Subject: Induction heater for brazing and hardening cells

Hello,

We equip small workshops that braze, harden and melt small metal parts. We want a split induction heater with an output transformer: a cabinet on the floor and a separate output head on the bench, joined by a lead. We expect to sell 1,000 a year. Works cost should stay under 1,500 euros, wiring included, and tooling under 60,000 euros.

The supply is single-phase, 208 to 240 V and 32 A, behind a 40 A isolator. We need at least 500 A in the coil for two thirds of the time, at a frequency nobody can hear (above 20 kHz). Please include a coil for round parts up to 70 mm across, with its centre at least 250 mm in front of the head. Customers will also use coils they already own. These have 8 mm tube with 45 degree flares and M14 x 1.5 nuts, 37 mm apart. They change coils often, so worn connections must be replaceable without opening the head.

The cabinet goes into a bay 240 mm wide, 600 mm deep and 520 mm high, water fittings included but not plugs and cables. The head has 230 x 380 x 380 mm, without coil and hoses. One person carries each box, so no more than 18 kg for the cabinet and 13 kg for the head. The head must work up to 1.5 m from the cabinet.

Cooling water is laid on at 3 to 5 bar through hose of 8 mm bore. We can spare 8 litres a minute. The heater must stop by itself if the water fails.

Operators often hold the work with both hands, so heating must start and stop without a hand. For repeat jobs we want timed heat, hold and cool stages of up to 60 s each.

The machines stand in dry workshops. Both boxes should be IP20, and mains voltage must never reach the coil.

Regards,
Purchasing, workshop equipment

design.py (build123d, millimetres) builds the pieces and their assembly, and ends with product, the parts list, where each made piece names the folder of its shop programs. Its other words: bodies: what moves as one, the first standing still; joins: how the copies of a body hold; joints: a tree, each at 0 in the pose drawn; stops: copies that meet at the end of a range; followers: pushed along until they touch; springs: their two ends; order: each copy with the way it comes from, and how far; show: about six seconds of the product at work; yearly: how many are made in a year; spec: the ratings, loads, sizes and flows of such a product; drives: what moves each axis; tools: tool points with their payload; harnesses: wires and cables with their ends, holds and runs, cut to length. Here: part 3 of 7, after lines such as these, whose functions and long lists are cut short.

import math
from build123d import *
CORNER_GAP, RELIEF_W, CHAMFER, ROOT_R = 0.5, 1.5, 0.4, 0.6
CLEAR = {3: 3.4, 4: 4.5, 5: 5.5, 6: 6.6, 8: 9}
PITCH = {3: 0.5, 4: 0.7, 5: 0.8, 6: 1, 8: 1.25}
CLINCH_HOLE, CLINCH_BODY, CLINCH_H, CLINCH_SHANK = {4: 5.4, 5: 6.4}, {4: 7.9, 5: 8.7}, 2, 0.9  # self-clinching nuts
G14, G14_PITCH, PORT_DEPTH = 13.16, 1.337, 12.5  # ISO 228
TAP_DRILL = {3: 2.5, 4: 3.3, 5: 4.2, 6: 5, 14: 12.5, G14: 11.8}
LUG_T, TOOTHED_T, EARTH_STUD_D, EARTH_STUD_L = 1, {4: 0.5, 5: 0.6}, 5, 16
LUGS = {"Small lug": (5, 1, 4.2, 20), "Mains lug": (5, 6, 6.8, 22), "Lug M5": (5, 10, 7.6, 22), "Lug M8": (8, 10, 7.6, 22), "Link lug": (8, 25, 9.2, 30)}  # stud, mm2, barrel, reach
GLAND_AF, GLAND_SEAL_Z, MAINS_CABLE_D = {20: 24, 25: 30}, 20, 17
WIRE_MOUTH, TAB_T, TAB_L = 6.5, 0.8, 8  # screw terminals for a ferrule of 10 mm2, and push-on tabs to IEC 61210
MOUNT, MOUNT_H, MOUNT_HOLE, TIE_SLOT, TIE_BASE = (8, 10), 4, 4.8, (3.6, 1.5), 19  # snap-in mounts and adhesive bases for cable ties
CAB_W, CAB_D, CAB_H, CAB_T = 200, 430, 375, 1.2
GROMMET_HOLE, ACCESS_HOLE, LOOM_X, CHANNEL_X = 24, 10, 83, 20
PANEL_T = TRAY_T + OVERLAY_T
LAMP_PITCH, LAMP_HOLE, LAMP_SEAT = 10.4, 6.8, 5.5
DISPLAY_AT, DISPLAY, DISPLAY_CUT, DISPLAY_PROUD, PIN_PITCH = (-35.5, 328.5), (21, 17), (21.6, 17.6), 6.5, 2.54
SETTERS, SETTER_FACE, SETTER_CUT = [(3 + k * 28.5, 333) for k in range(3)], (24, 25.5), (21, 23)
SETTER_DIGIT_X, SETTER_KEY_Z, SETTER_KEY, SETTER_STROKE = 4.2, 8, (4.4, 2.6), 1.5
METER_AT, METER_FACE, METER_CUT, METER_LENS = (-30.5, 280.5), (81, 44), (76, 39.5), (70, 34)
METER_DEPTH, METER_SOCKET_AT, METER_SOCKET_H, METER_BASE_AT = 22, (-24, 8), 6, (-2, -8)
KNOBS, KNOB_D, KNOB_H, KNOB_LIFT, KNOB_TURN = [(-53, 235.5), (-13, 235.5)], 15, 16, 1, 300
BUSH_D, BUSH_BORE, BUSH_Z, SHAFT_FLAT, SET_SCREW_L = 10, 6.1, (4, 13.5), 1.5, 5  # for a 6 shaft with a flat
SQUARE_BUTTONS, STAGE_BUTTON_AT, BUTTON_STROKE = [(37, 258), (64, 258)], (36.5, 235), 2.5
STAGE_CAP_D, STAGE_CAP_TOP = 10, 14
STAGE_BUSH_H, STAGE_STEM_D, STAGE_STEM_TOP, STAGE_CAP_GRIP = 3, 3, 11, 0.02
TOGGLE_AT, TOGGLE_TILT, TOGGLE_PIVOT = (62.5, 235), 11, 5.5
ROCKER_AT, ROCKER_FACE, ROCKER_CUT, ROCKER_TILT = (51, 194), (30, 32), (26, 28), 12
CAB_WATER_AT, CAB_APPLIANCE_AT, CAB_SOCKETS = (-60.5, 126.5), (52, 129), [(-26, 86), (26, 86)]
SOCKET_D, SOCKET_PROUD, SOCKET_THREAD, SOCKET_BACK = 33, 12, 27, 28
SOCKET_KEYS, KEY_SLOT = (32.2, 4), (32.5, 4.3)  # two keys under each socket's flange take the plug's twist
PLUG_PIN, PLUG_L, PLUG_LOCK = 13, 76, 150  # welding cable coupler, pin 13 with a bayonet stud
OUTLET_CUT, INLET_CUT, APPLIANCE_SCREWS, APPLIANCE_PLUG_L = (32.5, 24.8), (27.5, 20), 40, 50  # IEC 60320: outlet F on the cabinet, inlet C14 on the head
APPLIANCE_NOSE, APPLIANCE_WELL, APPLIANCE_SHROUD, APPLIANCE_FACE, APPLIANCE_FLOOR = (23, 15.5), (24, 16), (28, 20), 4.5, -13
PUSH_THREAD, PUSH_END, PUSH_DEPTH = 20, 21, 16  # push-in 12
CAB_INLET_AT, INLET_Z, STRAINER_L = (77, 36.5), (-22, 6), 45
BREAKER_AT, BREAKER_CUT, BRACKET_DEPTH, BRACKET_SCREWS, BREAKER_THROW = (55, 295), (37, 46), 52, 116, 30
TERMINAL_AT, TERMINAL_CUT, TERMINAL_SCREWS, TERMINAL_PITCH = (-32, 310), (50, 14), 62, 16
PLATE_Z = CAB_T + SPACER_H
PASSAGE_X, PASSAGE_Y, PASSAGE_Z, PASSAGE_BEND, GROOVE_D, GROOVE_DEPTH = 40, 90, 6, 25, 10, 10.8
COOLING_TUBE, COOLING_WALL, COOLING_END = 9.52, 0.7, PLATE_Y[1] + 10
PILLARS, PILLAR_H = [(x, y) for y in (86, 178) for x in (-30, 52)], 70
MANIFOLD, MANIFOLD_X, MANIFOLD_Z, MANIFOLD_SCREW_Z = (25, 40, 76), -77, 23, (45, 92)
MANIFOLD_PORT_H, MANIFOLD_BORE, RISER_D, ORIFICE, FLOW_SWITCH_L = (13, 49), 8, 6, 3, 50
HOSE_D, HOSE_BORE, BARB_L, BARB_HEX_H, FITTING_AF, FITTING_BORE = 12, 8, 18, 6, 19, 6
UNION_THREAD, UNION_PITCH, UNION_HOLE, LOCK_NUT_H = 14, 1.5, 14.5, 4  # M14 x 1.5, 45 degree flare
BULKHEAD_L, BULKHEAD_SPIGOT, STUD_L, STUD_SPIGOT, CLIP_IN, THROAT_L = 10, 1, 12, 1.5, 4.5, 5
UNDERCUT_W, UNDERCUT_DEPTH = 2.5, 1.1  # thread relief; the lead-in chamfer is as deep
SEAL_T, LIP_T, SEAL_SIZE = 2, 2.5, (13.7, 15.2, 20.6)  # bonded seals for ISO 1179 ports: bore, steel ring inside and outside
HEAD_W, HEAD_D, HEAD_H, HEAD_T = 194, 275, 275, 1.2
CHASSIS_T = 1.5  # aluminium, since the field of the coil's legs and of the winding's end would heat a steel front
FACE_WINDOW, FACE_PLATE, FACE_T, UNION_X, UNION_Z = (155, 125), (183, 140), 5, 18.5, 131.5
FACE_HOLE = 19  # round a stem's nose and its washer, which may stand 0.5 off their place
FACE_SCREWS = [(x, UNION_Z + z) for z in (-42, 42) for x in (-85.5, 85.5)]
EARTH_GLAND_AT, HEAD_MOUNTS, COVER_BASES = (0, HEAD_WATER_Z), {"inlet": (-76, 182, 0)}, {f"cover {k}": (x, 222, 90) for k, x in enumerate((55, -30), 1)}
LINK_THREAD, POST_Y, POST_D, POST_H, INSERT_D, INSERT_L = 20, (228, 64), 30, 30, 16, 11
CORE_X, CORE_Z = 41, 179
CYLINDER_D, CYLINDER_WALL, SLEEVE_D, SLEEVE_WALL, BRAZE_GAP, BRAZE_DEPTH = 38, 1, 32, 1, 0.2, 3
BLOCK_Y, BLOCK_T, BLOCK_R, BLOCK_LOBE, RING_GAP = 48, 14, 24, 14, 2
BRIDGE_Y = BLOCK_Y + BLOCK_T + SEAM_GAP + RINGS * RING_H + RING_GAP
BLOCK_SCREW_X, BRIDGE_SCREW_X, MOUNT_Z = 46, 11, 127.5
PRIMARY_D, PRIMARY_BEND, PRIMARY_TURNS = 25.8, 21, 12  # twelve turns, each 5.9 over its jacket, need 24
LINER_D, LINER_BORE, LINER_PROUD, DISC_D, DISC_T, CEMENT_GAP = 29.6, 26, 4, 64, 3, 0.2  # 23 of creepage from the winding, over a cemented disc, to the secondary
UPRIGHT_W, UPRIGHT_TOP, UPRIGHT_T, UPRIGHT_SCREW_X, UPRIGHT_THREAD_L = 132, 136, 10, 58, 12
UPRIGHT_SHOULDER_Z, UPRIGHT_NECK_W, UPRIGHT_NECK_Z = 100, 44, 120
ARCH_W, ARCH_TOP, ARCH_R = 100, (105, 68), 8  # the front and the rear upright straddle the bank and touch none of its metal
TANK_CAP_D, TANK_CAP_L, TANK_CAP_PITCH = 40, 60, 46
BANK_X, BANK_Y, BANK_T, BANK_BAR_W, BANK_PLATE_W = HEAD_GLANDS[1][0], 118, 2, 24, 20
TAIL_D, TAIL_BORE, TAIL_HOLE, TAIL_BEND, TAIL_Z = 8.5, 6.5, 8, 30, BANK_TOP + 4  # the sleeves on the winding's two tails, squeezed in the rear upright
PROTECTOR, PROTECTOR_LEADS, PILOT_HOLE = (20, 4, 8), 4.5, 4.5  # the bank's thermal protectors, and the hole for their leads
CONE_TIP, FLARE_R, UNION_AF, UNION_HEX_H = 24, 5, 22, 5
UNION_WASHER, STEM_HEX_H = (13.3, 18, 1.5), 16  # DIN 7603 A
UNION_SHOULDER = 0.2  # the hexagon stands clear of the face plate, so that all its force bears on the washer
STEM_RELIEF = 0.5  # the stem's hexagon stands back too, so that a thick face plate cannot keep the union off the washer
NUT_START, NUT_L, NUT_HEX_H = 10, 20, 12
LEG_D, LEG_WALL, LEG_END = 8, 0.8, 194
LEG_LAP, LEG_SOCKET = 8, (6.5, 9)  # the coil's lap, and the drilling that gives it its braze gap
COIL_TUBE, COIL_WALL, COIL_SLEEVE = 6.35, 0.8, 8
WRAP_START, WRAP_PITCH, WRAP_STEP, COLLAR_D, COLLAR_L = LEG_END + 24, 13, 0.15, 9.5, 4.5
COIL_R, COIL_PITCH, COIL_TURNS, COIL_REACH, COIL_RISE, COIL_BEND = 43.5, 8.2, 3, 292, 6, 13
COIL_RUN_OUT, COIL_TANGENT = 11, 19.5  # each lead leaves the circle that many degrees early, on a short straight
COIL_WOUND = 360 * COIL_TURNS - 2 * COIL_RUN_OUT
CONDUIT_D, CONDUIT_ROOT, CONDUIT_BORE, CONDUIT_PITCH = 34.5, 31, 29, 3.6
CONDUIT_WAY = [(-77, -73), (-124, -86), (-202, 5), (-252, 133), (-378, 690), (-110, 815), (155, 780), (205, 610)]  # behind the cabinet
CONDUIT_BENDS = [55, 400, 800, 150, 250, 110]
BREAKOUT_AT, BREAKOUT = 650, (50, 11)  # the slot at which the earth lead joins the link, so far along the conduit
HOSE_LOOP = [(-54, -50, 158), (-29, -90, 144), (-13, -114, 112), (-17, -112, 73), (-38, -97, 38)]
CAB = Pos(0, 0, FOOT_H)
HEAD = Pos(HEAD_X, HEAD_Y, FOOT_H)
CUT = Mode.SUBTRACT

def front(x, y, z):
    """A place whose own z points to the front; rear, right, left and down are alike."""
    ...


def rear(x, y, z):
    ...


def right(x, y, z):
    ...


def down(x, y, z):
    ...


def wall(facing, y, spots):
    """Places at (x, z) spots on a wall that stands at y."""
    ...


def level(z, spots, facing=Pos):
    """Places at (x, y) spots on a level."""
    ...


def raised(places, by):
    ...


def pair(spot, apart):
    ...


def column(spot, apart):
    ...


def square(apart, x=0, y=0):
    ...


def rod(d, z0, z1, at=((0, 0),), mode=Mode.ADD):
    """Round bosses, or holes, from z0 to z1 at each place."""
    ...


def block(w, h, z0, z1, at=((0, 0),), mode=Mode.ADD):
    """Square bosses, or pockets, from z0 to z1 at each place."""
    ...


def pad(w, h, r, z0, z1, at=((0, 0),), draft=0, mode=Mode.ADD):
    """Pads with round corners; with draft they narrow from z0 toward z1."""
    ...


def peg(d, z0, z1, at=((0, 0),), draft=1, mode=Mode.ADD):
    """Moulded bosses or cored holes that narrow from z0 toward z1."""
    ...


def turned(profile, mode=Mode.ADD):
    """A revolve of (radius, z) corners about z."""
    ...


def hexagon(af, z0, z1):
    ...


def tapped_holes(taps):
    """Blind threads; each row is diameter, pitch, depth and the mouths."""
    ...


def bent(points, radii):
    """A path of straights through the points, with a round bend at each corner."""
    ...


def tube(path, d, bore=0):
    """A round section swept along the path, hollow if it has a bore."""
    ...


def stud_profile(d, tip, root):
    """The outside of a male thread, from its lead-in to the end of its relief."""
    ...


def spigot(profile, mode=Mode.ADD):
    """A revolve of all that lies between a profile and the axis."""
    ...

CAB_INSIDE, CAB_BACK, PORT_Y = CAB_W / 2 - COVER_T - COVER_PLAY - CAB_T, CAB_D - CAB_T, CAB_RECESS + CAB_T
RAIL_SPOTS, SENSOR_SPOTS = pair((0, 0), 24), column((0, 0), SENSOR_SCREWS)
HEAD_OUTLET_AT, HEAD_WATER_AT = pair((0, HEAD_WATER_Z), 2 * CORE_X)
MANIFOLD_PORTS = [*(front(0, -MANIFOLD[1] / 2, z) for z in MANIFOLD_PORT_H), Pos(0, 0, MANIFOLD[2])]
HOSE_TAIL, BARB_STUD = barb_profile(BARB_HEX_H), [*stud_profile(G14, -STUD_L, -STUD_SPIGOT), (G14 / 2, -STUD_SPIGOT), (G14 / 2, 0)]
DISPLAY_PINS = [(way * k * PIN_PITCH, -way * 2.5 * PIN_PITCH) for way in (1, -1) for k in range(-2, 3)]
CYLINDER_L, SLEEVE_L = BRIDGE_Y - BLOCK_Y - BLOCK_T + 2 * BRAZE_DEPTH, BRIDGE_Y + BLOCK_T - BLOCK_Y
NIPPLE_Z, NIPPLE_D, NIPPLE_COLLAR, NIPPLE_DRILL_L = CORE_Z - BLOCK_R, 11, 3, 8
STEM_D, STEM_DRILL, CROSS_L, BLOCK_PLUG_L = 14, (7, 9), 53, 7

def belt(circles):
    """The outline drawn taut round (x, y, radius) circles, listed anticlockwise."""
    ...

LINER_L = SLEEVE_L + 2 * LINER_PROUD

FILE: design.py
PRIMARY_END = LINER_L / 2 + PRIMARY_BEND


def make_sleeve_liner():
    with BuildPart() as liner:
        rod(LINER_D, 0, LINER_L)
        rod(LINER_BORE, 0, LINER_L, mode=CUT)
    return liner.part


def make_primary_winding():  # drawn as the room that it fills with its potting
    """Twelve turns of 10 mm2 litz wire in a 0.4 FEP jacket, looped through both liners in rows of 3, 4, 3 and 2: turns that touch are at most 1.3 kV peak apart."""
    x, y = CORE_X, PRIMARY_END
    with BuildPart() as winding:
        tube(bent([(x, 0), (x, y), (-x, y), (-x, 0)], PRIMARY_BEND), PRIMARY_D)
        mirror(about=Plane.XZ)
    return winding.part


def make_winding_disc():
    with BuildPart() as disc:
        rod(DISC_D, 0, DISC_T)
        rod(LINER_D + CEMENT_GAP, 0, DISC_T, mode=CUT)
    return disc.part


UPRIGHT_TAPS = [(5, PITCH[5], UPRIGHT_THREAD_L, wall(front, CHASSIS_T, pair((0, 0), 2 * UPRIGHT_SCREW_X)))]
UPRIGHT_WAYS = {TAIL_HOLE: pair((0, TAIL_Z), 2 * BANK_X), PILOT_HOLE: [EARTH_GLAND_AT]}
TANK_CAP_SPOTS = column((0, BANK_Y), TANK_CAP_PITCH)
TAIL_Y = BLOCK_Y + SLEEVE_L / 2 + PRIMARY_END
TAIL_PATH = bent([(0, TAIL_Y, CORE_Z - PRIMARY_D / 2), (0, TAIL_Y, TAIL_Z), (0, TANK_CAP_SPOTS[1][1] + LUGS["Lug M5"][3], TAIL_Z)], TAIL_BEND)


def upright_cuts(screw_x, arch_top):
    tapped_holes(UPRIGHT_TAPS)
    rod(5, -UPRIGHT_T / 2, UPRIGHT_T / 2, pair((0, MOUNT_Z), 2 * screw_x), CUT)
    pad(ARCH_W, 2 * arch_top, ARCH_R, -UPRIGHT_T / 2, UPRIGHT_T / 2, mode=CUT)


def make_front_upright():
    with BuildPart() as upright:
        block(UPRIGHT_W, UPRIGHT_TOP - CHASSIS_T, -UPRIGHT_T / 2, UPRIGHT_T / 2, [(0, (UPRIGHT_TOP + CHASSIS_T) / 2)])
        upright_cuts(BLOCK_SCREW_X, ARCH_TOP[0])
    return upright.part


def make_rear_upright():
    """It narrows to let the hoses pass, and holds the winding's sleeved tails and the pilot cores."""
    half = [(UPRIGHT_W / 2, CHASSIS_T), (UPRIGHT_W / 2, UPRIGHT_SHOULDER_Z), (UPRIGHT_NECK_W / 2, UPRIGHT_NECK_Z), (UPRIGHT_NECK_W / 2, UPRIGHT_TOP)]
    with BuildPart() as upright:
        with BuildSketch() as outline:
            Polygon(*half, *[(-x, y) for x, y in reversed(half)], align=None)
            fillet(outline.vertices().sort_by(Axis.Y)[2:], 6)
        extrude(amount=UPRIGHT_T / 2, both=True)
        upright_cuts(BRIDGE_SCREW_X, ARCH_TOP[1])
        for d, spots in UPRIGHT_WAYS.items():
            rod(d, -UPRIGHT_T / 2, UPRIGHT_T / 2, spots, CUT)
    return upright.part


def make_tail_sleeve():
    with BuildPart() as sleeve:
        tube(TAIL_PATH, TAIL_D, TAIL_BORE)
    return sleeve.part


# Half of the bank lies in each lead of the primary. Each half stands on two insulators of its own on the earthed floor, so no surface leads from it to the secondary.
def make_bank_bar():
    """It carries two capacitors, and takes the link's cable at its rear post."""
    with BuildPart() as bar:
        pad(BANK_BAR_W, POST_Y[0] - POST_Y[1] + BANK_BAR_W, BANK_BAR_W / 4, 0, BANK_T, [(0, sum(POST_Y) / 2)])
        rod(CLEAR[8], 0, BANK_T, [(0, y) for y in POST_Y], CUT)
        rod(CLEAR[5], 0, BANK_T, TANK_CAP_SPOTS, CUT)
    return bar.part


def make_bank_plate():
    """It joins the upper ends of two capacitors to a tail of the winding, and touches nothing else."""
    with BuildPart() as plate:
        pad(BANK_PLATE_W, TANK_CAP_PITCH + BANK_PLATE_W, BANK_PLATE_W / 4, 0, BANK_T, [(0, BANK_Y)])
        rod(CLEAR[5], 0, BANK_T, TANK_CAP_SPOTS, CUT)
    return plate.part


# ---------------------------------------------------------------- face plate, unions and work coil

LEG_BORE = LEG_D - 2 * LEG_WALL
FLARE_BACK = CONE_TIP + LEG_BORE / 2 + LEG_WALL * math.sqrt(2)  # the flare's outer cone: z = FLARE_BACK - radius
STEM_SHOULDER = -FACE_T - STEM_RELIEF
UNION_TAIL, UNION_ROOT, STEM_BACK = CHASSIS_T - BLOCK_Y - BRAZE_DEPTH, UNION_SHOULDER + UNION_HEX_H, STEM_SHOULDER - STEM_HEX_H
CONE_FOOT = CONE_TIP + LEG_BORE / 2 - UNION_THREAD / 2 + UNDERCUT_DEPTH
UNION_NOSE = [(LEG_BORE / 2, CONE_TIP), (UNION_THREAD / 2 - UNDERCUT_DEPTH, CONE_FOOT), *stud_profile(UNION_THREAD, CONE_FOOT - 1, UNION_ROOT)]
UNION_STUD, STEM_FACE = [(r, UNION_SHOULDER + z) for r, z in BARB_STUD], UNION_SHOULDER - UNION_WASHER[2]
UNION_STEM = [(STEM_D / 2 - CHAMFER, UNION_TAIL), (STEM_D / 2, UNION_TAIL + CHAMFER), (STEM_D / 2, STEM_BACK)]
STEM_NOSE = [(UNION_WASHER[1] / 2, STEM_FACE), (UNION_WASHER[1] / 2, STEM_SHOULDER)]
STEM_TAPS = [(G14, G14_PITCH, PORT_DEPTH, [Pos(0, 0, STEM_FACE)])]
NUT_END, NUT_HOLE, NUT_RELIEF_D = NUT_START + NUT_L, LEG_D + 0.2, UNION_THREAD + 0.3
NUT_NOSE = [(6.2, NUT_END), (9.2, NUT_START + NUT_HEX_H + 2), (9.2, NUT_START + NUT_HEX_H)]
NUT_SEAT = [(r, FLARE_BACK - r) for r in (TAP_DRILL[UNION_THREAD] / 2, NUT_HOLE / 2)]
NUT_FLOOR = NUT_SEAT[0][1]


def make_face_plate():
    with BuildPart() as plate:
        pad(*FACE_PLATE, 3, -FACE_T, 0, [(0, UNION_Z)])
        rod(CLEAR[5], -FACE_T, 0, FACE_SCREWS, CUT)
        rod(FACE_HOLE, -FACE_T, 0, pair((0, UNION_Z), 2 * UNION_X), CUT)
    return plate.part


def make_coil_union():
    """M14 x 1.5 with a 45 degree cone for tube 8; the face plate's front lies at z = 0. It wears, so it screws into its stem from outside, with G1/4 on a copper washer.
    A second spanner holds its hexagon while the flare nut is turned."""
    with BuildPart() as union:
        hexagon(UNION_AF, UNION_SHOULDER, UNION_ROOT)
        spigot(UNION_NOSE)
        spigot(UNION_STUD)
        rod(FITTING_BORE, UNION_SHOULDER - STUD_L, CONE_TIP, mode=CUT)
    return union.part


def make_union_stem():
    """Its nose stands in the face plate, which lies between its hexagon and the union's and so steadies the transformer."""
    with BuildPart() as stem:
        hexagon(UNION_AF, STEM_BACK, STEM_SHOULDER)
        spigot(STEM_NOSE)
        spigot(UNION_STEM)
        tapped_holes(STEM_TAPS)
        rod(FITTING_BORE, UNION_TAIL, STEM_FACE, mode=CUT)
    return stem.part


def make_flare_nut():
    with BuildPart() as nut:
        hexagon(FITTING_AF, NUT_START, NUT_START + NUT_HEX_H)
        spigot(NUT_NOSE)
        rod(NUT_HOLE, NUT_START, NUT_END, mode=CUT)
        # Thread, relief and the seat for the flare
        rod(UNION_THREAD, NUT_START, NUT_FLOOR, mode=CUT)
        rod(NUT_RELIEF_D, NUT_FLOOR - UNDERCUT_W, NUT_FLOOR, mode=CUT)
        spigot(NUT_SEAT, CUT)
    return nut.part


def make_coil_leg():
    """Flared at the union behind its nut, and belled at the far end for the braze."""
    bore, out, lip = LEG_BORE / 2, LEG_D / 2, LEG_WALL / math.sqrt(2)
    mouth = CONE_TIP + bore - FLARE_R
    flare = [(bore, CONE_TIP), (FLARE_R, mouth), (FLARE_R + lip, mouth + lip), (out, FLARE_BACK - out)]
    with BuildPart() as leg:
        turned([*flare, *[(r, LEG_END + mouth - z) for r, z in reversed(flare)]])
        rod(LEG_SOCKET[0], LEG_END - LEG_SOCKET[1], LEG_END, mode=CUT)
    return leg.part


def coil_path(start):
    """From the left leg, that far from the face plate, into the top turn, and from the bottom turn back to the right leg."""
    sweep, crank = COIL_WOUND / (2 * COIL_TURNS), -LEG_END - 12
    drop = COIL_PITCH * sweep / 360
    half_turn = Edge.make_helix(COIL_PITCH, drop, COIL_R).rotate(Axis.X, 180)
    turns = [half_turn.rotate(Axis.Z, 90 - COIL_RUN_OUT - sweep * k).translate((0, -COIL_REACH, COIL_RISE - k * drop)) for k in range(2 * COIL_TURNS)]
    leads = []
    for way, end, heading in ((-1, turns[0] @ 0, turns[0] % 0), (1, turns[-1] @ 1, turns[-1] % 1)):
        points = [Vector(way * UNION_X, -start), Vector(way * UNION_X, crank), end + Vector(heading.X, heading.Y) * (way * COIL_TANGENT), end]
        if -start < crank:
            points = [points[1] + (points[2] - points[1]).normalized() * (start + crank), *points[2:]]
        leads.append(bent(points, COIL_BEND))
    return Wire([*leads[0].edges(), *turns, *reversed(leads[1].edges())])


def make_work_coil():
    with BuildPart() as coil:
        tube(coil_path(LEG_END - LEG_LAP), COIL_TUBE, COIL_TUBE - 2 * COIL_WALL)
    return coil.part


WRAP_PATH = coil_path(WRAP_START)


def make_coil_sleeve():  # the tape's spiral is drawn as a row of laps
    laps = round(WRAP_PATH.length / WRAP_PITCH)
    planes = [Plane(WRAP_PATH @ share, x_dir=(WRAP_PATH % share).cross(Vector(0, 0, 1)), z_dir=WRAP_PATH % share) for share in (k / (6 * laps) for k in range(6 * laps + 1))]
    rings = [[Wire.make_circle(COIL_SLEEVE / 2 - WRAP_STEP * k / 6, planes[6 * lap + k]) for k in range(7)] for lap in range(laps)]
    bores = [[Wire.make_circle(LEG_SOCKET[0] / 2, planes[6 * lap + k]) for k in range(7)] for lap in range(laps)]
    steps = [Face(after[0], [before[-1]]) for before, after in zip(rings, rings[1:])] + [Face(rings[k][k], [bores[k][k]]) for k in (0, -1)]
    with BuildPart() as sleeve:
        add(Solid(Shell([*(face for lap in rings + bores for face in Shell.make_loft(lap).faces()), *steps])), clean=False)
    return sleeve.part


def make_lead_collar():
    with BuildPart() as collar:
        rod(COLLAR_D, 0, COLLAR_L)
        rod(LEG_SOCKET[0], 0, COLLAR_L, mode=CUT)
    return collar.part


# ---------------------------------------------------------------- hoses and conduit

PLATE = CAB * Pos(0, 0, PLATE_Z)
MANIFOLD_PLACE, INLET = CAB * Pos(MANIFOLD_X, CAB_BACK - MANIFOLD[1] / 2, MANIFOLD_Z), CAB * wall(rear, CAB_D, [CAB_INLET_AT])[0]
BLOCK_PORTS = [INLET * down(0, 0, INLET_Z[0]), INLET * Pos(0, 0, INLET_Z[1]), *(MANIFOLD_PLACE * port for port in MANIFOLD_PORTS)]
INNER_BARB, STRAINER, RETURN_BARB, FLOW_SWITCH, PRESSURE_SWITCH = raised(BLOCK_PORTS, SEAL_T)
PORTS = [*BLOCK_PORTS, FLOW_SWITCH * Pos(0, 0, FLOW_SWITCH_L), STRAINER * Pos(0, 0, STRAINER_L)]
FEED_BARB, SUPPLY_BARB = raised(PORTS[-2:], SEAL_T)
OUTLET = HEAD * wall(rear, HEAD_D, [HEAD_OUTLET_AT])[0]
TUBE_ENDS = [PLATE * rear(way * PASSAGE_X, COOLING_END, PASSAGE_Z) for way in (-1, 1)]
PUSH_INS = [CAB * wall(front, PORT_Y, [CAB_WATER_AT])[0], HEAD * wall(rear, HEAD_D, [HEAD_WATER_AT])[0]]
NIPPLES = [HEAD * down(way * CORE_X, BRIDGE_Y + BLOCK_T / 2, NIPPLE_Z) for way in (-1, 1)]
CONDUIT_PATH = bent([(x, y, CONDUIT_D / 2) for x, y in CONDUIT_WAY], CONDUIT_BENDS)
HOSE_LANE, CABLE_LANES, CORD_LANE, EARTH_LANE = (8.2, -25), [(8.7, 150), (8.7, 65)], (11, 265), (9.8, 217)  # radius and angle in the conduit


def locate(place, z, x=0, y=0):
    return (place * Pos(x, y, z)).position


def lane(edge, share, radius, angle):
    """A point beside the conduit's middle line; the angle counts from the outside of its loop, upward."""
    return edge @ share + (Vector(0, 0, 1).cross(edge % share) * math.cos(math.radians(angle)) + Vector(0, 0, math.sin(math.radians(angle)))) * radius


def breakout(along=0, out=0):
    """A point of the earth lead near its slot: so far along the conduit, and out of its lane toward the inside of the loop."""
    share = (BREAKOUT_AT + along) / CONDUIT_PATH.length
    return lane(CONDUIT_PATH, share, *EARTH_LANE) + (CONDUIT_PATH % share).cross(Vector(0, 0, out))


def hose(path):
    with BuildPart() as length:
        tube(path, HOSE_D, HOSE_BORE)
    return length.part


def offset_run(start, end, lead, tail, r):
    """Two straights along y, joined by a slant."""
    way = Vector(0, math.copysign(1, end.Y - start.Y))
    return bent([start, start + way * lead, end - way * tail, end], r)


def make_feed_hose():
    return hose(offset_run(locate(FEED_BARB, BARB_HEX_H + 1), locate(PUSH_INS[0], PUSH_DEPTH - PUSH_END), 42, 60, 150))


def make_plate_hose():
    return hose(offset_run(locate(RETURN_BARB, BARB_HEX_H + 1), locate(TUBE_ENDS[0], NIPPLE_COLLAR + 1), 42, 42, 75))


def make_inlet_hose():
    return hose(offset_run(locate(INNER_BARB, BARB_HEX_H + 1), locate(TUBE_ENDS[1], NIPPLE_COLLAR + 1), 42, 42, 95))


def elbow_run(nipple, end):
    start = locate(nipple, NIPPLE_COLLAR + 1)
    return bent([start, (start.X, start.Y, end.Z), end], 42)


def make_head_inlet_hose():
    return hose(elbow_run(NIPPLES[1], locate(PUSH_INS[1], PUSH_DEPTH - PUSH_END)))


def make_head_outlet_hose():
    return hose(elbow_run(NIPPLES[0], locate(OUTLET, -BULKHEAD_L - 1)))


def make_link_hose():
    inside = [Edge.make_line(lane(e, 0, *HOSE_LANE), lane(e, 1, *HOSE_LANE)) if e.geom_type == GeomType.LINE
              else Edge.make_three_point_arc(*(lane(e, share, *HOSE_LANE) for share in (0, 0.5, 1))) for e in CONDUIT_PATH.edges()]
    first = Edge.make_line(locate(PUSH_INS[0], PUSH_END - PUSH_DEPTH), locate(PUSH_INS[0], PUSH_END + 3))
    last = Edge.make_line(locate(PUSH_INS[1], PUSH_END + 30), locate(PUSH_INS[1], PUSH_END - PUSH_DEPTH))
    hanging = Edge.make_spline([first @ 1, *HOSE_LOOP, inside[0] @ 0], [first % 1, inside[0] % 0], scale=False)
    rising = Edge.make_spline([inside[-1] @ 1, last @ 0], [inside[-1] % 1, last % 0], scale=False)
    return hose(Wire([first, hanging, *inside, rising, last]))


def make_conduit():  # its thin wall is corrugated inside too
    """A row of rings along its path: root, crest, crest."""
    ribs = round(CONDUIT_PATH.length / CONDUIT_PITCH)
    steps = [((k + share) / ribs, d) for k in range(ribs) for share, d in ((0, CONDUIT_ROOT), (0.25, CONDUIT_D), (0.75, CONDUIT_D))] + [(1, CONDUIT_ROOT)]
    planes = [Plane(CONDUIT_PATH @ share, x_dir=(0, 0, -1), z_dir=CONDUIT_PATH % share) for share, _ in steps]
    rings = [Wire.make_circle(d / 2, plane) for (_, d), plane in zip(steps, planes)]
    bore = Shell.sweep(Wire.make_circle(CONDUIT_BORE / 2, planes[0]), CONDUIT_PATH)
    ends = [Face(rings[k], [Wire.make_circle(CONDUIT_BORE / 2, planes[k])]) for k in (0, -1)]
    with BuildPart() as conduit:
        add(Solid(Shell([*Shell.make_loft(rings, ruled=True).faces(), *bore.faces(), *ends])), clean=False)
        with BuildSketch(Plane(breakout(), x_dir=breakout(along=1) - breakout(), z_dir=breakout(out=1) - breakout())):
            SlotOverall(*BREAKOUT)
        extrude(amount=CONDUIT_D / 2, clean=False, mode=CUT)
    return conduit.part

# ---------------------------------------------------------------- bought fasteners

PAN_HEAD = {2.9: (5.5, 2.4), 3: (5.6, 2.4), 4: (8, 3.1), 5: (9.5, 3.7), 6: (12, 4.6)}
NUT_SIZE, PLAIN_NUTS = {3: (5.5, 2.4), 4: (7, 3.2), 5: (8, 4.7), 6: (10, 5.2), 8: (13, 6.8)}, (3, 4, 5, 8)
BOLT_HEAD_H, BOLTS = {5: 3.5, 8: 5.3}, {"Bank bolt": (5, 10), "Socket bolt": (8, 10), "Link bolt": (8, 12)}
LOCKING_COLLAR = {4: (6.6, 5), 6: (9.4, 7)}  # round the nylon ring: diameter, and height overall
WASHER_SIZE = {3: (3.2, 7, 0.5), 5: (5.3, 10, 1), 6: (6.4, 12, 1.6), 14: (15, 28, 2.5)}
SPRING_WASHER_SIZE, SPRING_WASHER_T = {5: (5.3, 10), 6: (6.4, 12), 8: (8.4, 16)}, 0.5  # DIN 137


def make_pan_screw(d, length):
    """ISO 7045, cross recess."""
    across, high = PAN_HEAD[d]
    with BuildPart() as screw:
        turned([(0, -length), (0.39 * d, -length), (d / 2, 0.11 * d - length), (d / 2, 0), (across / 2, 0), (across / 2, high), (0, high)])
        fillet(screw.edges().sort_by(Axis.Z)[-1], 0.58 * high)
        block(0.52 * across, 0.13 * across, 0.4 * high, high, [Rot(0, 0, 0), Rot(0, 0, 90)], CUT)
    return screw.part


def make_sunk_screw(length):
    """ISO 10642, M4."""
    with BuildPart() as screw:
        turned([(0, -length), (1.6, -length), (2, 0.4 - length), (2, -2.48), (4.48, 0), (0, 0)])
        with BuildSketch():
            RegularPolygon(1.25, 6, major_radius=False)
        extrude(amount=-1.8, mode=CUT)
    return screw.part


def make_set_screw():
    """ISO 4026, M3."""
    with BuildPart() as screw:
        spigot([(1, -SET_SCREW_L), (1.5, 0.5 - SET_SCREW_L), (1.5, 0)])
        with BuildSketch():
            RegularPolygon(0.75, 6, major_radius=False)
        extrude(amount=-2, mode=CUT)
    return screw.part


def make_bolt(d, length):
    """ISO 4017."""
    with BuildPart() as bolt:
        hexagon(NUT_SIZE[d][0], 0, BOLT_HEAD_H[d])
        rod(d, -length, 0)
    return bolt.part


def make_nut(d, af=None, high=None):
    with BuildPart() as nut:
        hexagon(af or NUT_SIZE[d][0], 0, high or NUT_SIZE[d][1])
        rod(d, 0, high or NUT_SIZE[d][1], mode=CUT)
    return nut.part


def make_locking_nut(d):
    across, high = LOCKING_COLLAR[d]
    with BuildPart() as nut:
        hexagon(NUT_SIZE[d][0], 0, NUT_SIZE[d][1])
        spigot([(across / 2, 0), (across / 2, high - 0.5), (across / 2 - 0.5, high)])
        rod(d, 0, high, mode=CUT)
    return nut.part


def make_sleeve(bore, outside, high):
    """Washers, standoffs, and the rings and lips of seals."""
    with BuildPart() as sleeve:
        rod(outside, 0, high)
        rod(bore, 0, high, mode=CUT)
    return sleeve.part


def make_clinch_nut(d):
    with BuildPart() as nut:
        rod(CLINCH_BODY[d], 0, CLINCH_H)
        rod(CLINCH_HOLE[d], -CLINCH_SHANK, 0)
        rod(d, -CLINCH_SHANK, CLINCH_H, mode=CUT)
    return nut.part


def make_toothed_washer(d):
    """DIN 6798 A."""
    with BuildPart() as washer:
        rod(2 * d, 0, TOOTHED_T[d])
        rod(d + 0.3, 0, TOOTHED_T[d], mode=CUT)
        block(d / 2, 0.8, 0, TOOTHED_T[d], PolarLocations(d, 10).locations, CUT)
    return washer.part


def make_earth_stud():
    with BuildPart() as stud:
        rod(EARTH_STUD_D, 0, EARTH_STUD_L)
    return stud.part


def make_pillar():
    with BuildPart() as pillar:
        hexagon(5.5, 0, PILLAR_H)
        rod(3, -6, 0)
        rod(3, PILLAR_H - 8, PILLAR_H, mode=CUT)
    return pillar.part


def lug_axis(kind):
    return right(0, 0, LUGS[kind][2] / 2 + 0.2)


def make_lug(kind):
    """A ring lug whose barrel points along its x."""
    d, _, across, reach = LUGS[kind]
    with BuildPart() as lug:
        rod(2 * d + 1, 0, LUG_T)
        block(14, across - 0.6, 0, LUG_T, [(7, 0)])
        rod(across, 12, reach, [lug_axis(kind)])
        rod(d + 0.3, 0, LUG_T, mode=CUT)
    return lug.part


def make_hose_clip():
    with BuildPart() as clip:
        rod(HOSE_D + 1, -3.5, 3.5)
        block(5, 4, -3.5, 3.5, [(0, HOSE_D / 2 + 1.5)])
        rod(HOSE_D - 0.3, -3.5, 3.5, mode=CUT)
    return clip.part


def make_grommet():
    r = GROMMET_HOLE / 2
    with BuildPart() as grommet:
        turned([(r - 2, -2), (r + 2, -2), (r + 2, 0), (r, 0), (r, CAB_T), (r + 2, CAB_T), (r + 2, CAB_T + 2), (r - 2, CAB_T + 2)])
    return grommet.part


def tie_bridge():
    """The bundle lies on it along y, and the tie passes under it along x."""
    pad(*MOUNT, 1, 0, MOUNT_H)
    block(MOUNT[0], TIE_SLOT[0], 1, 1 + TIE_SLOT[1], mode=CUT)


def make_tie_mount():  # on a split arrowhead
    r = MOUNT_HOLE / 2 - 0.05
    with BuildPart() as mount:
        tie_bridge()
        spigot([(1.4, -CAB_T - 4), (r + 0.5, -CAB_T), (r, -CAB_T), (r, 0)])
        block(1.2, 6, -CAB_T - 4, 0, mode=CUT)
    return mount.part


def make_tie_base():  # self-adhesive, for where a hole would show
    with BuildPart() as base:
        pad(TIE_BASE, TIE_BASE, 2, 0, 1)
        tie_bridge()
    return base.part


INLET_TAPS = [(G14, G14_PITCH, PORT_DEPTH, [down(0, 0, INLET_Z[0]), Pos(0, 0, INLET_Z[1])])]


def make_inlet_bulkhead():
    with BuildPart() as bulkhead:
        hexagon(24, 0, INLET_Z[1])
        rod(PUSH_THREAD, INLET_Z[0], 0)
        tapped_holes(INLET_TAPS)
    return bulkhead.part


def in_line(length):
    """The ends of a fitting in the water's way: G1/4 male below z = 0, and a G1/4 port on top."""
    rod(G14, -STUD_L, 0)
    rod(G14, length - PORT_DEPTH, length, mode=CUT)
    rod(MANIFOLD_BORE, -STUD_L, length, mode=CUT)


def make_strainer():  # its screen comes out under the cap of the slanting leg
    with BuildPart() as leg:
        rod(14, 0, 26)
        hexagon(15, 26, 31)
    with BuildPart() as strainer:
        hexagon(FITTING_AF, 0, BARB_HEX_H)
        rod(17, BARB_HEX_H, STRAINER_L - 10)
        hexagon(FITTING_AF, STRAINER_L - 10, STRAINER_L)
        with Locations(Pos(0, 0, STRAINER_L - 14) * Rot(135, 0, 0)):
            add(leg.part)
        in_line(STRAINER_L)
    return strainer.part


# ---------------------------------------------------------------- bought controls; the panel's face lies at z = 0


def snap_in(cut, depth):
    """A body that fills a cut-out, with a barb behind the panel at top and bottom."""
    h = cut[1] / 2 - 0.1
    block(cut[0] - 0.2, 2 * h, -depth, 0)
    barbs = Face(Wire.make_polygon([(0, -h - 0.6, -PANEL_T), (0, h + 0.6, -PANEL_T), (0, h, -PANEL_T - 4), (0, -h, -PANEL_T - 4)]))
    extrude(barbs, cut[0] / 4, both=True)


def make_lamp_holder():
    r = LAMP_HOLE / 2 - 0.05
    with BuildPart() as holder:
        turned([(2.48, -LAMP_SEAT), (r - 0.3, -LAMP_SEAT), (r + 0.4, -PANEL_T), (r, -PANEL_T), (r, 0), (4.1, 0), (4.1, 1.2), (3.6, 2.2), (3.2, 2.2), (2.48, 0.3)])
    return holder.part


def make_lamp():
    with BuildPart() as lamp:
        rod(5, 0, 8.6)
        fillet(lamp.edges().sort_by(Axis.Z)[-1], 2.4)
        rod(5.8, 0, 1)
        block(0.5, 0.5, -4, 0, pair((0, 0), PIN_PITCH))
    return lamp.part


def digit_segments(mode):
    bars = [(0, y, 0) for y in (-4.8, 0, 4.8)] + [(x + 0.14 * y, y, 82) for x in (-2.6, 2.6) for y in (-2.4, 2.4)]
    block(3.7, 0.8, DISPLAY_PROUD - 0.5, DISPLAY_PROUD, [Pos(digit + x, y) * Rot(0, 0, turn) for digit in (-5, 5) for x, y, turn in bars], mode)
    rod(1, DISPLAY_PROUD - 0.5, DISPLAY_PROUD, [(digit + 3.7, -4.8) for digit in (-5, 5)], mode)


def make_time_display():
    with BuildPart() as display:
        block(*DISPLAY, -2, DISPLAY_PROUD - 0.5)
        digit_segments(Mode.ADD)
        rod(0.7, -11.5, -2, DISPLAY_PINS)
    return display.part


def make_time_display_mask():
    with BuildPart() as mask:
        block(*DISPLAY, DISPLAY_PROUD - 0.5, DISPLAY_PROUD)
        digit_segments(CUT)
    return mask.part


SETTER_DIGITS = pair((0, 0), 2 * SETTER_DIGIT_X)
SETTER_COMMONS, SETTER_CODES = [(x, 7) for x, _ in SETTER_DIGITS], [(0, 3.5 * (1 - k)) for k in range(4)]  # four bare links join the two digits' lines 1, 2, 4 and 8
SETTER_KEYS = [(x, way * SETTER_KEY_Z) for x, _ in SETTER_DIGITS for way in (-1, 1)]


def make_time_setter():
    with BuildPart() as setter:
        pad(*SETTER_FACE, 0.8, 0, 2)
        snap_in(SETTER_CUT, 26)
        block(1.6, 18, -33, -26, SETTER_DIGITS)
        rod(0.8, -SETTER_DIGIT_X, SETTER_DIGIT_X, level(-32, SETTER_CODES, right))
        block(4, 7, 0, 2, SETTER_DIGITS, CUT)
        block(SETTER_KEY[0] + 0.1, SETTER_KEY[1] + 0.1, -2 - SETTER_STROKE, 2, SETTER_KEYS, CUT)
        block(0.2, SETTER_FACE[1], 1.8, 2, [(k * 2 * SETTER_DIGIT_X, 0) for k in (-1, 0, 1)], CUT)
    return setter.part


def make_setter_wheel():
    with BuildPart() as wheel:
        rod(16, -2, 2, [right(0, 0, -6.3)])
        block(4, 7, 0, 2, mode=Mode.INTERSECT)
    return wheel.part


def make_setter_key():
    with BuildPart() as key:
        block(*SETTER_KEY, -2, 4.5)
        fillet(key.edges().group_by(Axis.Z)[-1], 0.5)
    return key.part


def make_current_meter():
    with BuildPart() as meter:
        pad(*METER_FACE, 3, 0, 3)
        chamfer(meter.edges().group_by(Axis.Z)[-1], 0.8)
        snap_in(METER_CUT, METER_DEPTH)
        for size, mode in (((8.9, 5.6), Mode.ADD), ((7.9, 4.6), CUT)):  # socket JST PH, 3 poles
            block(*size, -METER_DEPTH - METER_SOCKET_H, -METER_DEPTH, [METER_SOCKET_AT], mode)
        block(*METER_LENS, 1, 3, mode=CUT)
        block(METER_LENS[0] + 2, METER_LENS[1] + 2, 1, 2.2, mode=CUT)
    return meter.part


def make_meter_lens():
    with BuildPart() as lens:
        block(METER_LENS[0] + 2, METER_LENS[1] + 2, 1, 2.2)
    return lens.part


def make_potentiometer():
    with BuildPart() as pot:
        rod(24, -PANEL_T - 12, -PANEL_T)
        block(16, 8, -PANEL_T - 5, -PANEL_T - 3, [(0, -14)])
        rod(8, -PANEL_T, 4.5)
        rod(6.06, -8, 4.5, mode=CUT)
    return pot.part


def make_potentiometer_shaft():
    with BuildPart() as shaft:
        rod(6, -8, KNOB_LIFT + KNOB_H - 3)
        block(6, 3, 4.8, KNOB_H, [(0, -SHAFT_FLAT - 1.5)], CUT)
    return shaft.part


def make_square_switch():
    with BuildPart() as switch:
        pad(15.5, 15.5, 2, 0, 8)
        rod(12, -10, 0)
        rod(10.5, -18, -10)
        block(0.6, 2.8, -24, -18, [(x, 0) for x in (-3, 0, 3)])
        pad(13.1, 13.1, 2, 4 - BUTTON_STROKE, 8, mode=CUT)
    return switch.part


def make_square_button():
    with BuildPart() as button:
        pad(13, 13, 2, 4, 12)
        fillet(button.edges().group_by(Axis.Z)[-1], 1)
    return button.part


def make_stage_switch():
    with BuildPart() as switch:
        rod(13, -PANEL_T - 14, -PANEL_T)
        rod(6, -PANEL_T, STAGE_BUSH_H)
        block(0.6, 2.8, -PANEL_T - 19, -PANEL_T - 14, pair((0, 0), 6))
        rod(STAGE_STEM_D + 0.06, -4 - BUTTON_STROKE, STAGE_BUSH_H, mode=CUT)
    return switch.part


def make_stage_plunger():
    with BuildPart() as plunger:
        rod(STAGE_STEM_D, -4, STAGE_STEM_TOP)
    return plunger.part


def make_stage_button():
    """A dished cap, pushed onto the plunger once the nut is tight."""
    with BuildPart() as button:
        rod(STAGE_CAP_D, STAGE_BUSH_H + BUTTON_STROKE, STAGE_CAP_TOP)
        fillet(button.edges().sort_by(Axis.Z)[-1], 1)
        peg(STAGE_CAP_D - 3, STAGE_CAP_TOP, STAGE_CAP_TOP - 0.4, draft=55, mode=CUT)
        rod(STAGE_STEM_D - STAGE_CAP_GRIP, 0, STAGE_STEM_TOP, mode=CUT)
    return button.part


def make_mode_switch():
    with BuildPart() as switch:
        block(8, 13, -PANEL_T - 10, -PANEL_T)
        rod(6, -PANEL_T, 7)
        block(2, 0.8, -PANEL_T - 15, -PANEL_T - 10, [(0, y) for y in (-4.7, 0, 4.7)])
        turned([(0, TOGGLE_PIVOT - 1.8), (1.8, TOGGLE_PIVOT - 1.8), (1.8, 5.5), (2.3, 7), (0, 7)], CUT)
    return switch.part


def make_mode_lever():
    with BuildPart() as lever:
        turned([(0, 0), (1, 0), (1.3, 10), (0, 10)])
        fillet(lever.edges().sort_by(Axis.Z)[-1], 1.2)
        Sphere(1.77)
    return lever.part


def make_power_switch():
    with BuildPart() as switch:
        pad(*ROCKER_FACE, 5, 0, 2.5)
        fillet(switch.edges().group_by(Axis.Z)[-1], 1.2)
        snap_in(ROCKER_CUT, 20)
        block(6.3, 0.8, -29, -20, square(12))
        block(22.6, 23, -7, 2.5, mode=CUT)
        rod(3.06, -12.2, 12.2, [right(0, 0, 0)], CUT)
    return switch.part


def make_power_rocker():
    with BuildPart() as rocker:
        with BuildSketch(Plane.YZ):
            Polygon((-10, -3), (10, -3), (11, 2), (10.6, 5.5), (0, 4.2), (-10.6, 5.5), (-11, 2), align=None)
        extrude(amount=11.2, both=True)
        rod(3, -12.1, 12.1, [right(0, 0, 0)])
    return rocker.part


# ---------------------------------------------------------------- bought connectors

CONTACT_D, CONTACT_COLLAR, BAYONET_Z = 21, (23, 3, 7), SOCKET_PROUD - 12  # a hexagon collar anchors the contact in its moulding
PIN_BARREL = [(9, 20), (7.5, 20), (7.5, 26), (9, 26), (9, 55)]  # a bead of the grip lies in its groove


def make_power_socket():
    with BuildPart() as collar:
        hexagon(*CONTACT_COLLAR)
    with BuildPart() as socket:
        rod(SOCKET_D, 0, SOCKET_PROUD)
        fillet(socket.edges().sort_by(Axis.Z)[-1], 1.2)
        rod(SOCKET_THREAD, -16, 0)
        block(*SOCKET_KEYS, 0.1 - CAB_T, 0)
        rod(CONTACT_D, -16, SOCKET_PROUD, mode=CUT)
        add(collar.part, mode=CUT)
    return socket.part


def make_socket_contact():
    """Bore 13, with a keyway and a ring groove for the plug's stud; tapped M8 behind."""
    with BuildPart() as contact:
        rod(CONTACT_D, -SOCKET_BACK, SOCKET_PROUD - 2)
        hexagon(*CONTACT_COLLAR)
        rod(PLUG_PIN + 0.06, -10, SOCKET_PROUD, mode=CUT)
        rod(PLUG_PIN + 4.6, BAYONET_Z - 2.5, BAYONET_Z + 2, mode=CUT)
        block(4.4, 4.4, BAYONET_Z, SOCKET_PROUD, [Rot(0, 0, PLUG_LOCK) * Pos(PLUG_PIN / 2, 0)], CUT)
        rod(8, -SOCKET_BACK, 12 - SOCKET_BACK, mode=CUT)
    return contact.part


def make_plug_pin():
    with BuildPart() as pin:
        turned([(0, -8), (PLUG_PIN / 2 - 1, -8), (PLUG_PIN / 2, -7), (PLUG_PIN / 2, SOCKET_PROUD - 2), (9, SOCKET_PROUD - 2), *PIN_BARREL, (0, 55)])
        rod(4, 0, PLUG_PIN / 2 + 1.9, [right(0, 0, BAYONET_Z)])
    return pin.part


def make_power_plug():
    """The rubber grip, with four sunk panels and a stepped tail."""
    z = SOCKET_PROUD + 1
    with BuildPart() as panels:
        block(11, 10, z + 14, z + 47, [Rot(0, 0, 45 + 90 * k) * Pos(0, 14) for k in range(4)])
        turned([(0, z), (14.8, z), (11.2, z + 50), (0, z + 50)], CUT)
    with BuildPart() as plug:
        turned([(9, z), (14.7, z), (15.5, z + 0.8), (15.5, z + 9), (15, z + 10), (12.2, z + 51), (13, z + 52), (13, z + 56), (10.3, z + 59), (10, z + 65),
                (9.2, z + 66), (8.8, z + PLUG_L - 4), (9.2, z + PLUG_L - 3), (8.6, z + PLUG_L), (5.6, z + PLUG_L), (5.6, 55), *reversed(PIN_BARREL)])
        add(panels.part, mode=CUT)
    return plug.part


def appliance_outline(w, h, z0, z1, mode=Mode.ADD):
    """The IEC 60320 outline: a rectangle less its upper corners."""
    corners = [(-w / 2, -h / 2), (w / 2, -h / 2), (w / 2, h / 2 - 4.5), (w / 2 - 4.5, h / 2), (4.5 - w / 2, h / 2), (-w / 2, h / 2 - 4.5)]
    extrude(Face(Wire.make_polygon([(x, y, z0) for x, y in corners])), z1 - z0, dir=(0, 0, 1), mode=mode)


APPLIANCE_PINS, APPLIANCE_BACK = [(-7, -2), (0, 2), (7, -2)], -16  # IEC 60320: line, earth and neutral on the inlet, and the other way round on the outlet


def appliance_flange(cut):
    """The body behind the panel with its tabs 4.8, and the flange with its two screw holes."""
    extrude(belt([(20, 0, 5.5), (14, 12.5, 2.5), (-14, 12.5, 2.5), (-20, 0, 5.5), (-14, -12.5, 2.5), (14, -12.5, 2.5)]), 3, dir=(0, 0, 1))
    pad(31.5, 23.5, 2, 3, APPLIANCE_FACE)
    block(cut[0] - 0.4, cut[1] - 0.4, APPLIANCE_BACK, 0)
    block(TAB_T, 4.8, APPLIANCE_BACK - TAB_L, APPLIANCE_BACK, APPLIANCE_PINS)
    rod(CLEAR[3], 0, 3, pair((0, 0), APPLIANCE_SCREWS), CUT)


def appliance_grip():
    """The moulded body with its finger ribs, and the cord guard."""
    with BuildPart() as grip:
        for z, w, h, r in ((APPLIANCE_FACE + 0.5, 25, 18, 3), (26, 24, 17, 4), (32, 15, 14, 6)):
            with BuildSketch(Plane.XY.offset(z)):
                RectangleRounded(w, h, r)
        loft(ruled=True)
        rod(9, 32, APPLIANCE_PLUG_L)
        for k in range(4):
            block(25.4, 9, 15 + 2.8 * k, 16.2 + 2.8 * k)
            rod(13.5 - k, 33.5 + 4.5 * k, 36.5 + 4.5 * k)
    add(grip.part)


def make_appliance_socket():
    """The cabinet gives out 230 V here, so its contacts lie hidden in slots."""
    with BuildPart() as socket:
        appliance_flange(OUTLET_CUT)
        appliance_outline(APPLIANCE_SHROUD[0] + 0.8, APPLIANCE_SHROUD[1] + 0.8, APPLIANCE_FLOOR, APPLIANCE_FACE, CUT)
        appliance_outline(*APPLIANCE_NOSE, APPLIANCE_FLOOR, 3)
        block(1.96, 3.96, APPLIANCE_FLOOR, 3, APPLIANCE_PINS, CUT)
    return socket.part


def make_appliance_plug():
    with BuildPart() as plug:
        appliance_grip()
        appliance_outline(*APPLIANCE_SHROUD, APPLIANCE_FLOOR, APPLIANCE_FACE + 0.5)
        appliance_outline(*APPLIANCE_WELL, APPLIANCE_FLOOR, 3, CUT)
        block(2, 4, APPLIANCE_FLOOR + 3, 3, APPLIANCE_PINS)
    return plug.part


def make_appliance_inlet():
    with BuildPart() as inlet:
        appliance_flange(INLET_CUT)
        appliance_outline(*APPLIANCE_WELL, APPLIANCE_FLOOR, APPLIANCE_FACE, CUT)
        block(2, 4, APPLIANCE_FLOOR, 0, APPLIANCE_PINS)
    return inlet.part


def make_appliance_connector():
    with BuildPart() as connector:
        appliance_grip()
        appliance_outline(*APPLIANCE_NOSE, APPLIANCE_FLOOR, APPLIANCE_FACE + 0.5)
        block(1.96, 3.96, APPLIANCE_FLOOR, 1, APPLIANCE_PINS, CUT)
    return connector.part


def make_push_in_fitting():
    with BuildPart() as fitting:
        rod(PUSH_THREAD, 3 - PUSH_END, 6)
        hexagon(22, 6, 12)
        rod(19.5, 12, PUSH_END - 3)
        rod(9, -PUSH_END, PUSH_END, mode=CUT)
        rod(HOSE_D - 0.06, PUSH_END - PUSH_DEPTH, PUSH_END, [Pos(0, 0, 0), down(0, 0, 0)], CUT)
    return fitting.part


def make_release_ring():
    with BuildPart() as ring:
        turned([(HOSE_D / 2 + 0.1, 0), (7.5, 0), (7.5, 1.5), (9.3, 1.5), (9.3, 3), (HOSE_D / 2 + 0.1, 3)])
    return ring.part


def make_signal_socket():
    with BuildPart() as socket:
        rod(16, -10, 8)
        rod(19, 0, 2)
        rod(12.5, 1, 8, mode=CUT)
        rod(2, -14, -10, pair((0, 0), 6))
    return socket.part


def make_signal_plug():
    with BuildPart() as plug:
        turned([(0, 1.5), (6.1, 1.5), (6.1, 8), (8, 8), (8, 3), (9.2, 3), (9.2, 12), (7.5, 12), (7.5, 26), (5, 30), (5, 36), (0, 36)])
    return plug.part


EARTH_PINS, EARTH_PIN_END, EARTH_PLUG_END = [(0, -4), (-4, 3), (4, 3)], -16, 46  # the leading earth contact, and the two poles of the pilot loop


def make_earth_socket():
    with BuildPart() as socket:
        rod(PUSH_THREAD, -10, 10)
        rod(24, 0, 2)
        rod(16.5, 1, 10, mode=CUT)
        rod(5, EARTH_PIN_END, -10, EARTH_PINS[:1])
        rod(2, EARTH_PIN_END, -10, EARTH_PINS[1:])
    return socket.part


def make_earth_plug():  # a ring screws it to the socket, and its tail clamps the lead's sheath
    with BuildPart() as plug:
        spigot([(8.1, 1.5), (8.1, 10), (PUSH_THREAD / 2, 10), (PUSH_THREAD / 2, 3), (12, 3), (12, 15), (9.5, 15), (9.5, 32), (7.5, 36), (7.5, EARTH_PLUG_END)])
    return plug.part


FUSE_END_TAB, FUSE_SIDE_TAB = (0, 0, -26), (0, -4.3, -18)  # the supply comes to the end contact, which a finger can't reach with the cap off


def make_fuse_holder():
    end, step = FUSE_END_TAB[2], FUSE_SIDE_TAB[2]
    with BuildPart() as holder:
        spigot([(2.5, end), (2.5, step), (5.4, step), (5.4, -10), (6, -10), (6, 0), (7.5, 0), (7.5, 3), (6, 3), (6, 11)])
        block(4.8, TAB_T, -TAB_L, 0, [FUSE_END_TAB, FUSE_SIDE_TAB])
    return holder.part


TERMINAL_POLES, TERMINAL_SEAT, TERMINAL_BACK = [(k * TERMINAL_PITCH, 0) for k in (-1, 0, 1)], 10, -20  # line, neutral, earth


def make_mains_terminal():  # M5 screws for ring lugs outside, screw clamps inside
    poles, seat, back = TERMINAL_POLES, TERMINAL_SEAT, TERMINAL_BACK
    with BuildPart() as terminal:
        block(TERMINAL_SCREWS + 10, 26, 0, 4)
        block(3 * TERMINAL_PITCH + 3, 26, 4, 22)
        block(TERMINAL_PITCH - 3, 26, seat, 22, poles, CUT)
        rod(5, seat, seat + LUG_T, poles)
        rod(9, seat + LUG_T, seat + 4, poles)
        block(TERMINAL_CUT[0] - 0.6, TERMINAL_CUT[1] - 0.6, back, 0)
        rod(WIRE_MOUTH, back, back + 12, poles, CUT)
        rod(6, 5, TERMINAL_CUT[1] / 2, level(back + 6, poles, rear), CUT)
        rod(CLEAR[4], 0, 4, pair((0, 0), TERMINAL_SCREWS), CUT)
    return terminal.part


def make_gland(d, cable):
    af = GLAND_AF[d]
    with BuildPart() as gland:
        hexagon(af, 0, 5)
        spigot([(d / 2, -9), (d / 2, 8), (af / 2, 8), (af / 2, 20), (cable / 2 + 2.5, 27)])
        rod(cable, -9, 27, mode=CUT)
    return gland.part


POST_ENDS = [Pos(0, 0, POST_H), down(0, 0, 0)]


def make_link_post():
    r = POST_D / 2
    with BuildPart() as post:
        spigot([(r, 0), (r, 6), (r - 3, 10), (r - 3, POST_H - 10), (r, POST_H - 6), (r, POST_H - 0.5)])
        rod(INSERT_D, -INSERT_L, 0, POST_ENDS, CUT)
    return post.part


def make_post_insert():
    with BuildPart() as insert:
        rod(INSERT_D, -INSERT_L, 0)
        rod(8, 1 - INSERT_L, 0, mode=CUT)
    return insert.part


# ---------------------------------------------------------------- bought electrics

RAIL_H, BREAKER_FACE = 7.5, 8
RAIL_FACE = RAIL_H - BRACKET_DEPTH - CAB_T  # counted from the rear panel's outer face


def make_din_rail():
    """EN 60715, 35 x 7.5."""
    half = [(13.5, 0), (13.5, RAIL_H - 1), (17.5, RAIL_H - 1), (17.5, RAIL_H), (12.5, RAIL_H), (12.5, 1)]
    with BuildPart() as rail:
        with BuildSketch(Plane.YZ):
            Polygon(*half, *[(-y, z) for y, z in reversed(half)], align=None)
        extrude(amount=23, both=True)
        rod(CLEAR[4], 0, 1, RAIL_SPOTS, CUT)
    return rail.part


BREAKER_INLETS, BREAKER_OUTLETS = ([facing(x, y, -29) for x in (9, -9)] for facing, y in ((rear, 40.5), (front, -40.5)))  # the terminals' mouths: line, neutral


def make_breaker():
    with BuildPart() as breaker:
        block(36, 81, RAIL_FACE - 5, -CAB_T - 0.5)
        block(36, 45, -CAB_T - 0.5, BREAKER_FACE)
        block(36, 35.1, RAIL_FACE - 1.05, RAIL_FACE, mode=CUT)
        block(36, 33.8, RAIL_FACE - 5, RAIL_FACE, mode=CUT)
        rod(14.1, -15.05, 15.05, [right(0, 0, BREAKER_FACE - 3)], CUT)
        rod(WIRE_MOUTH, -12, 0, BREAKER_INLETS + BREAKER_OUTLETS, CUT)
        rod(7, -18, 0, [spot for y in (-33, 33) for spot in pair((0, y), 18)], CUT)
    return breaker.part


def make_breaker_lever():
    with BuildPart() as lever:
        rod(14, -15, 15, [right(0, 0, 0)])
        block(30, 4, 0, 17)
    return lever.part


FAN_HUB, FAN_TABS, FAN_EARTH_AT = 54, pair((36, 56), 8), (55.5, 38)  # two tabs 2.8 and an M4 earth screw stand at one corner
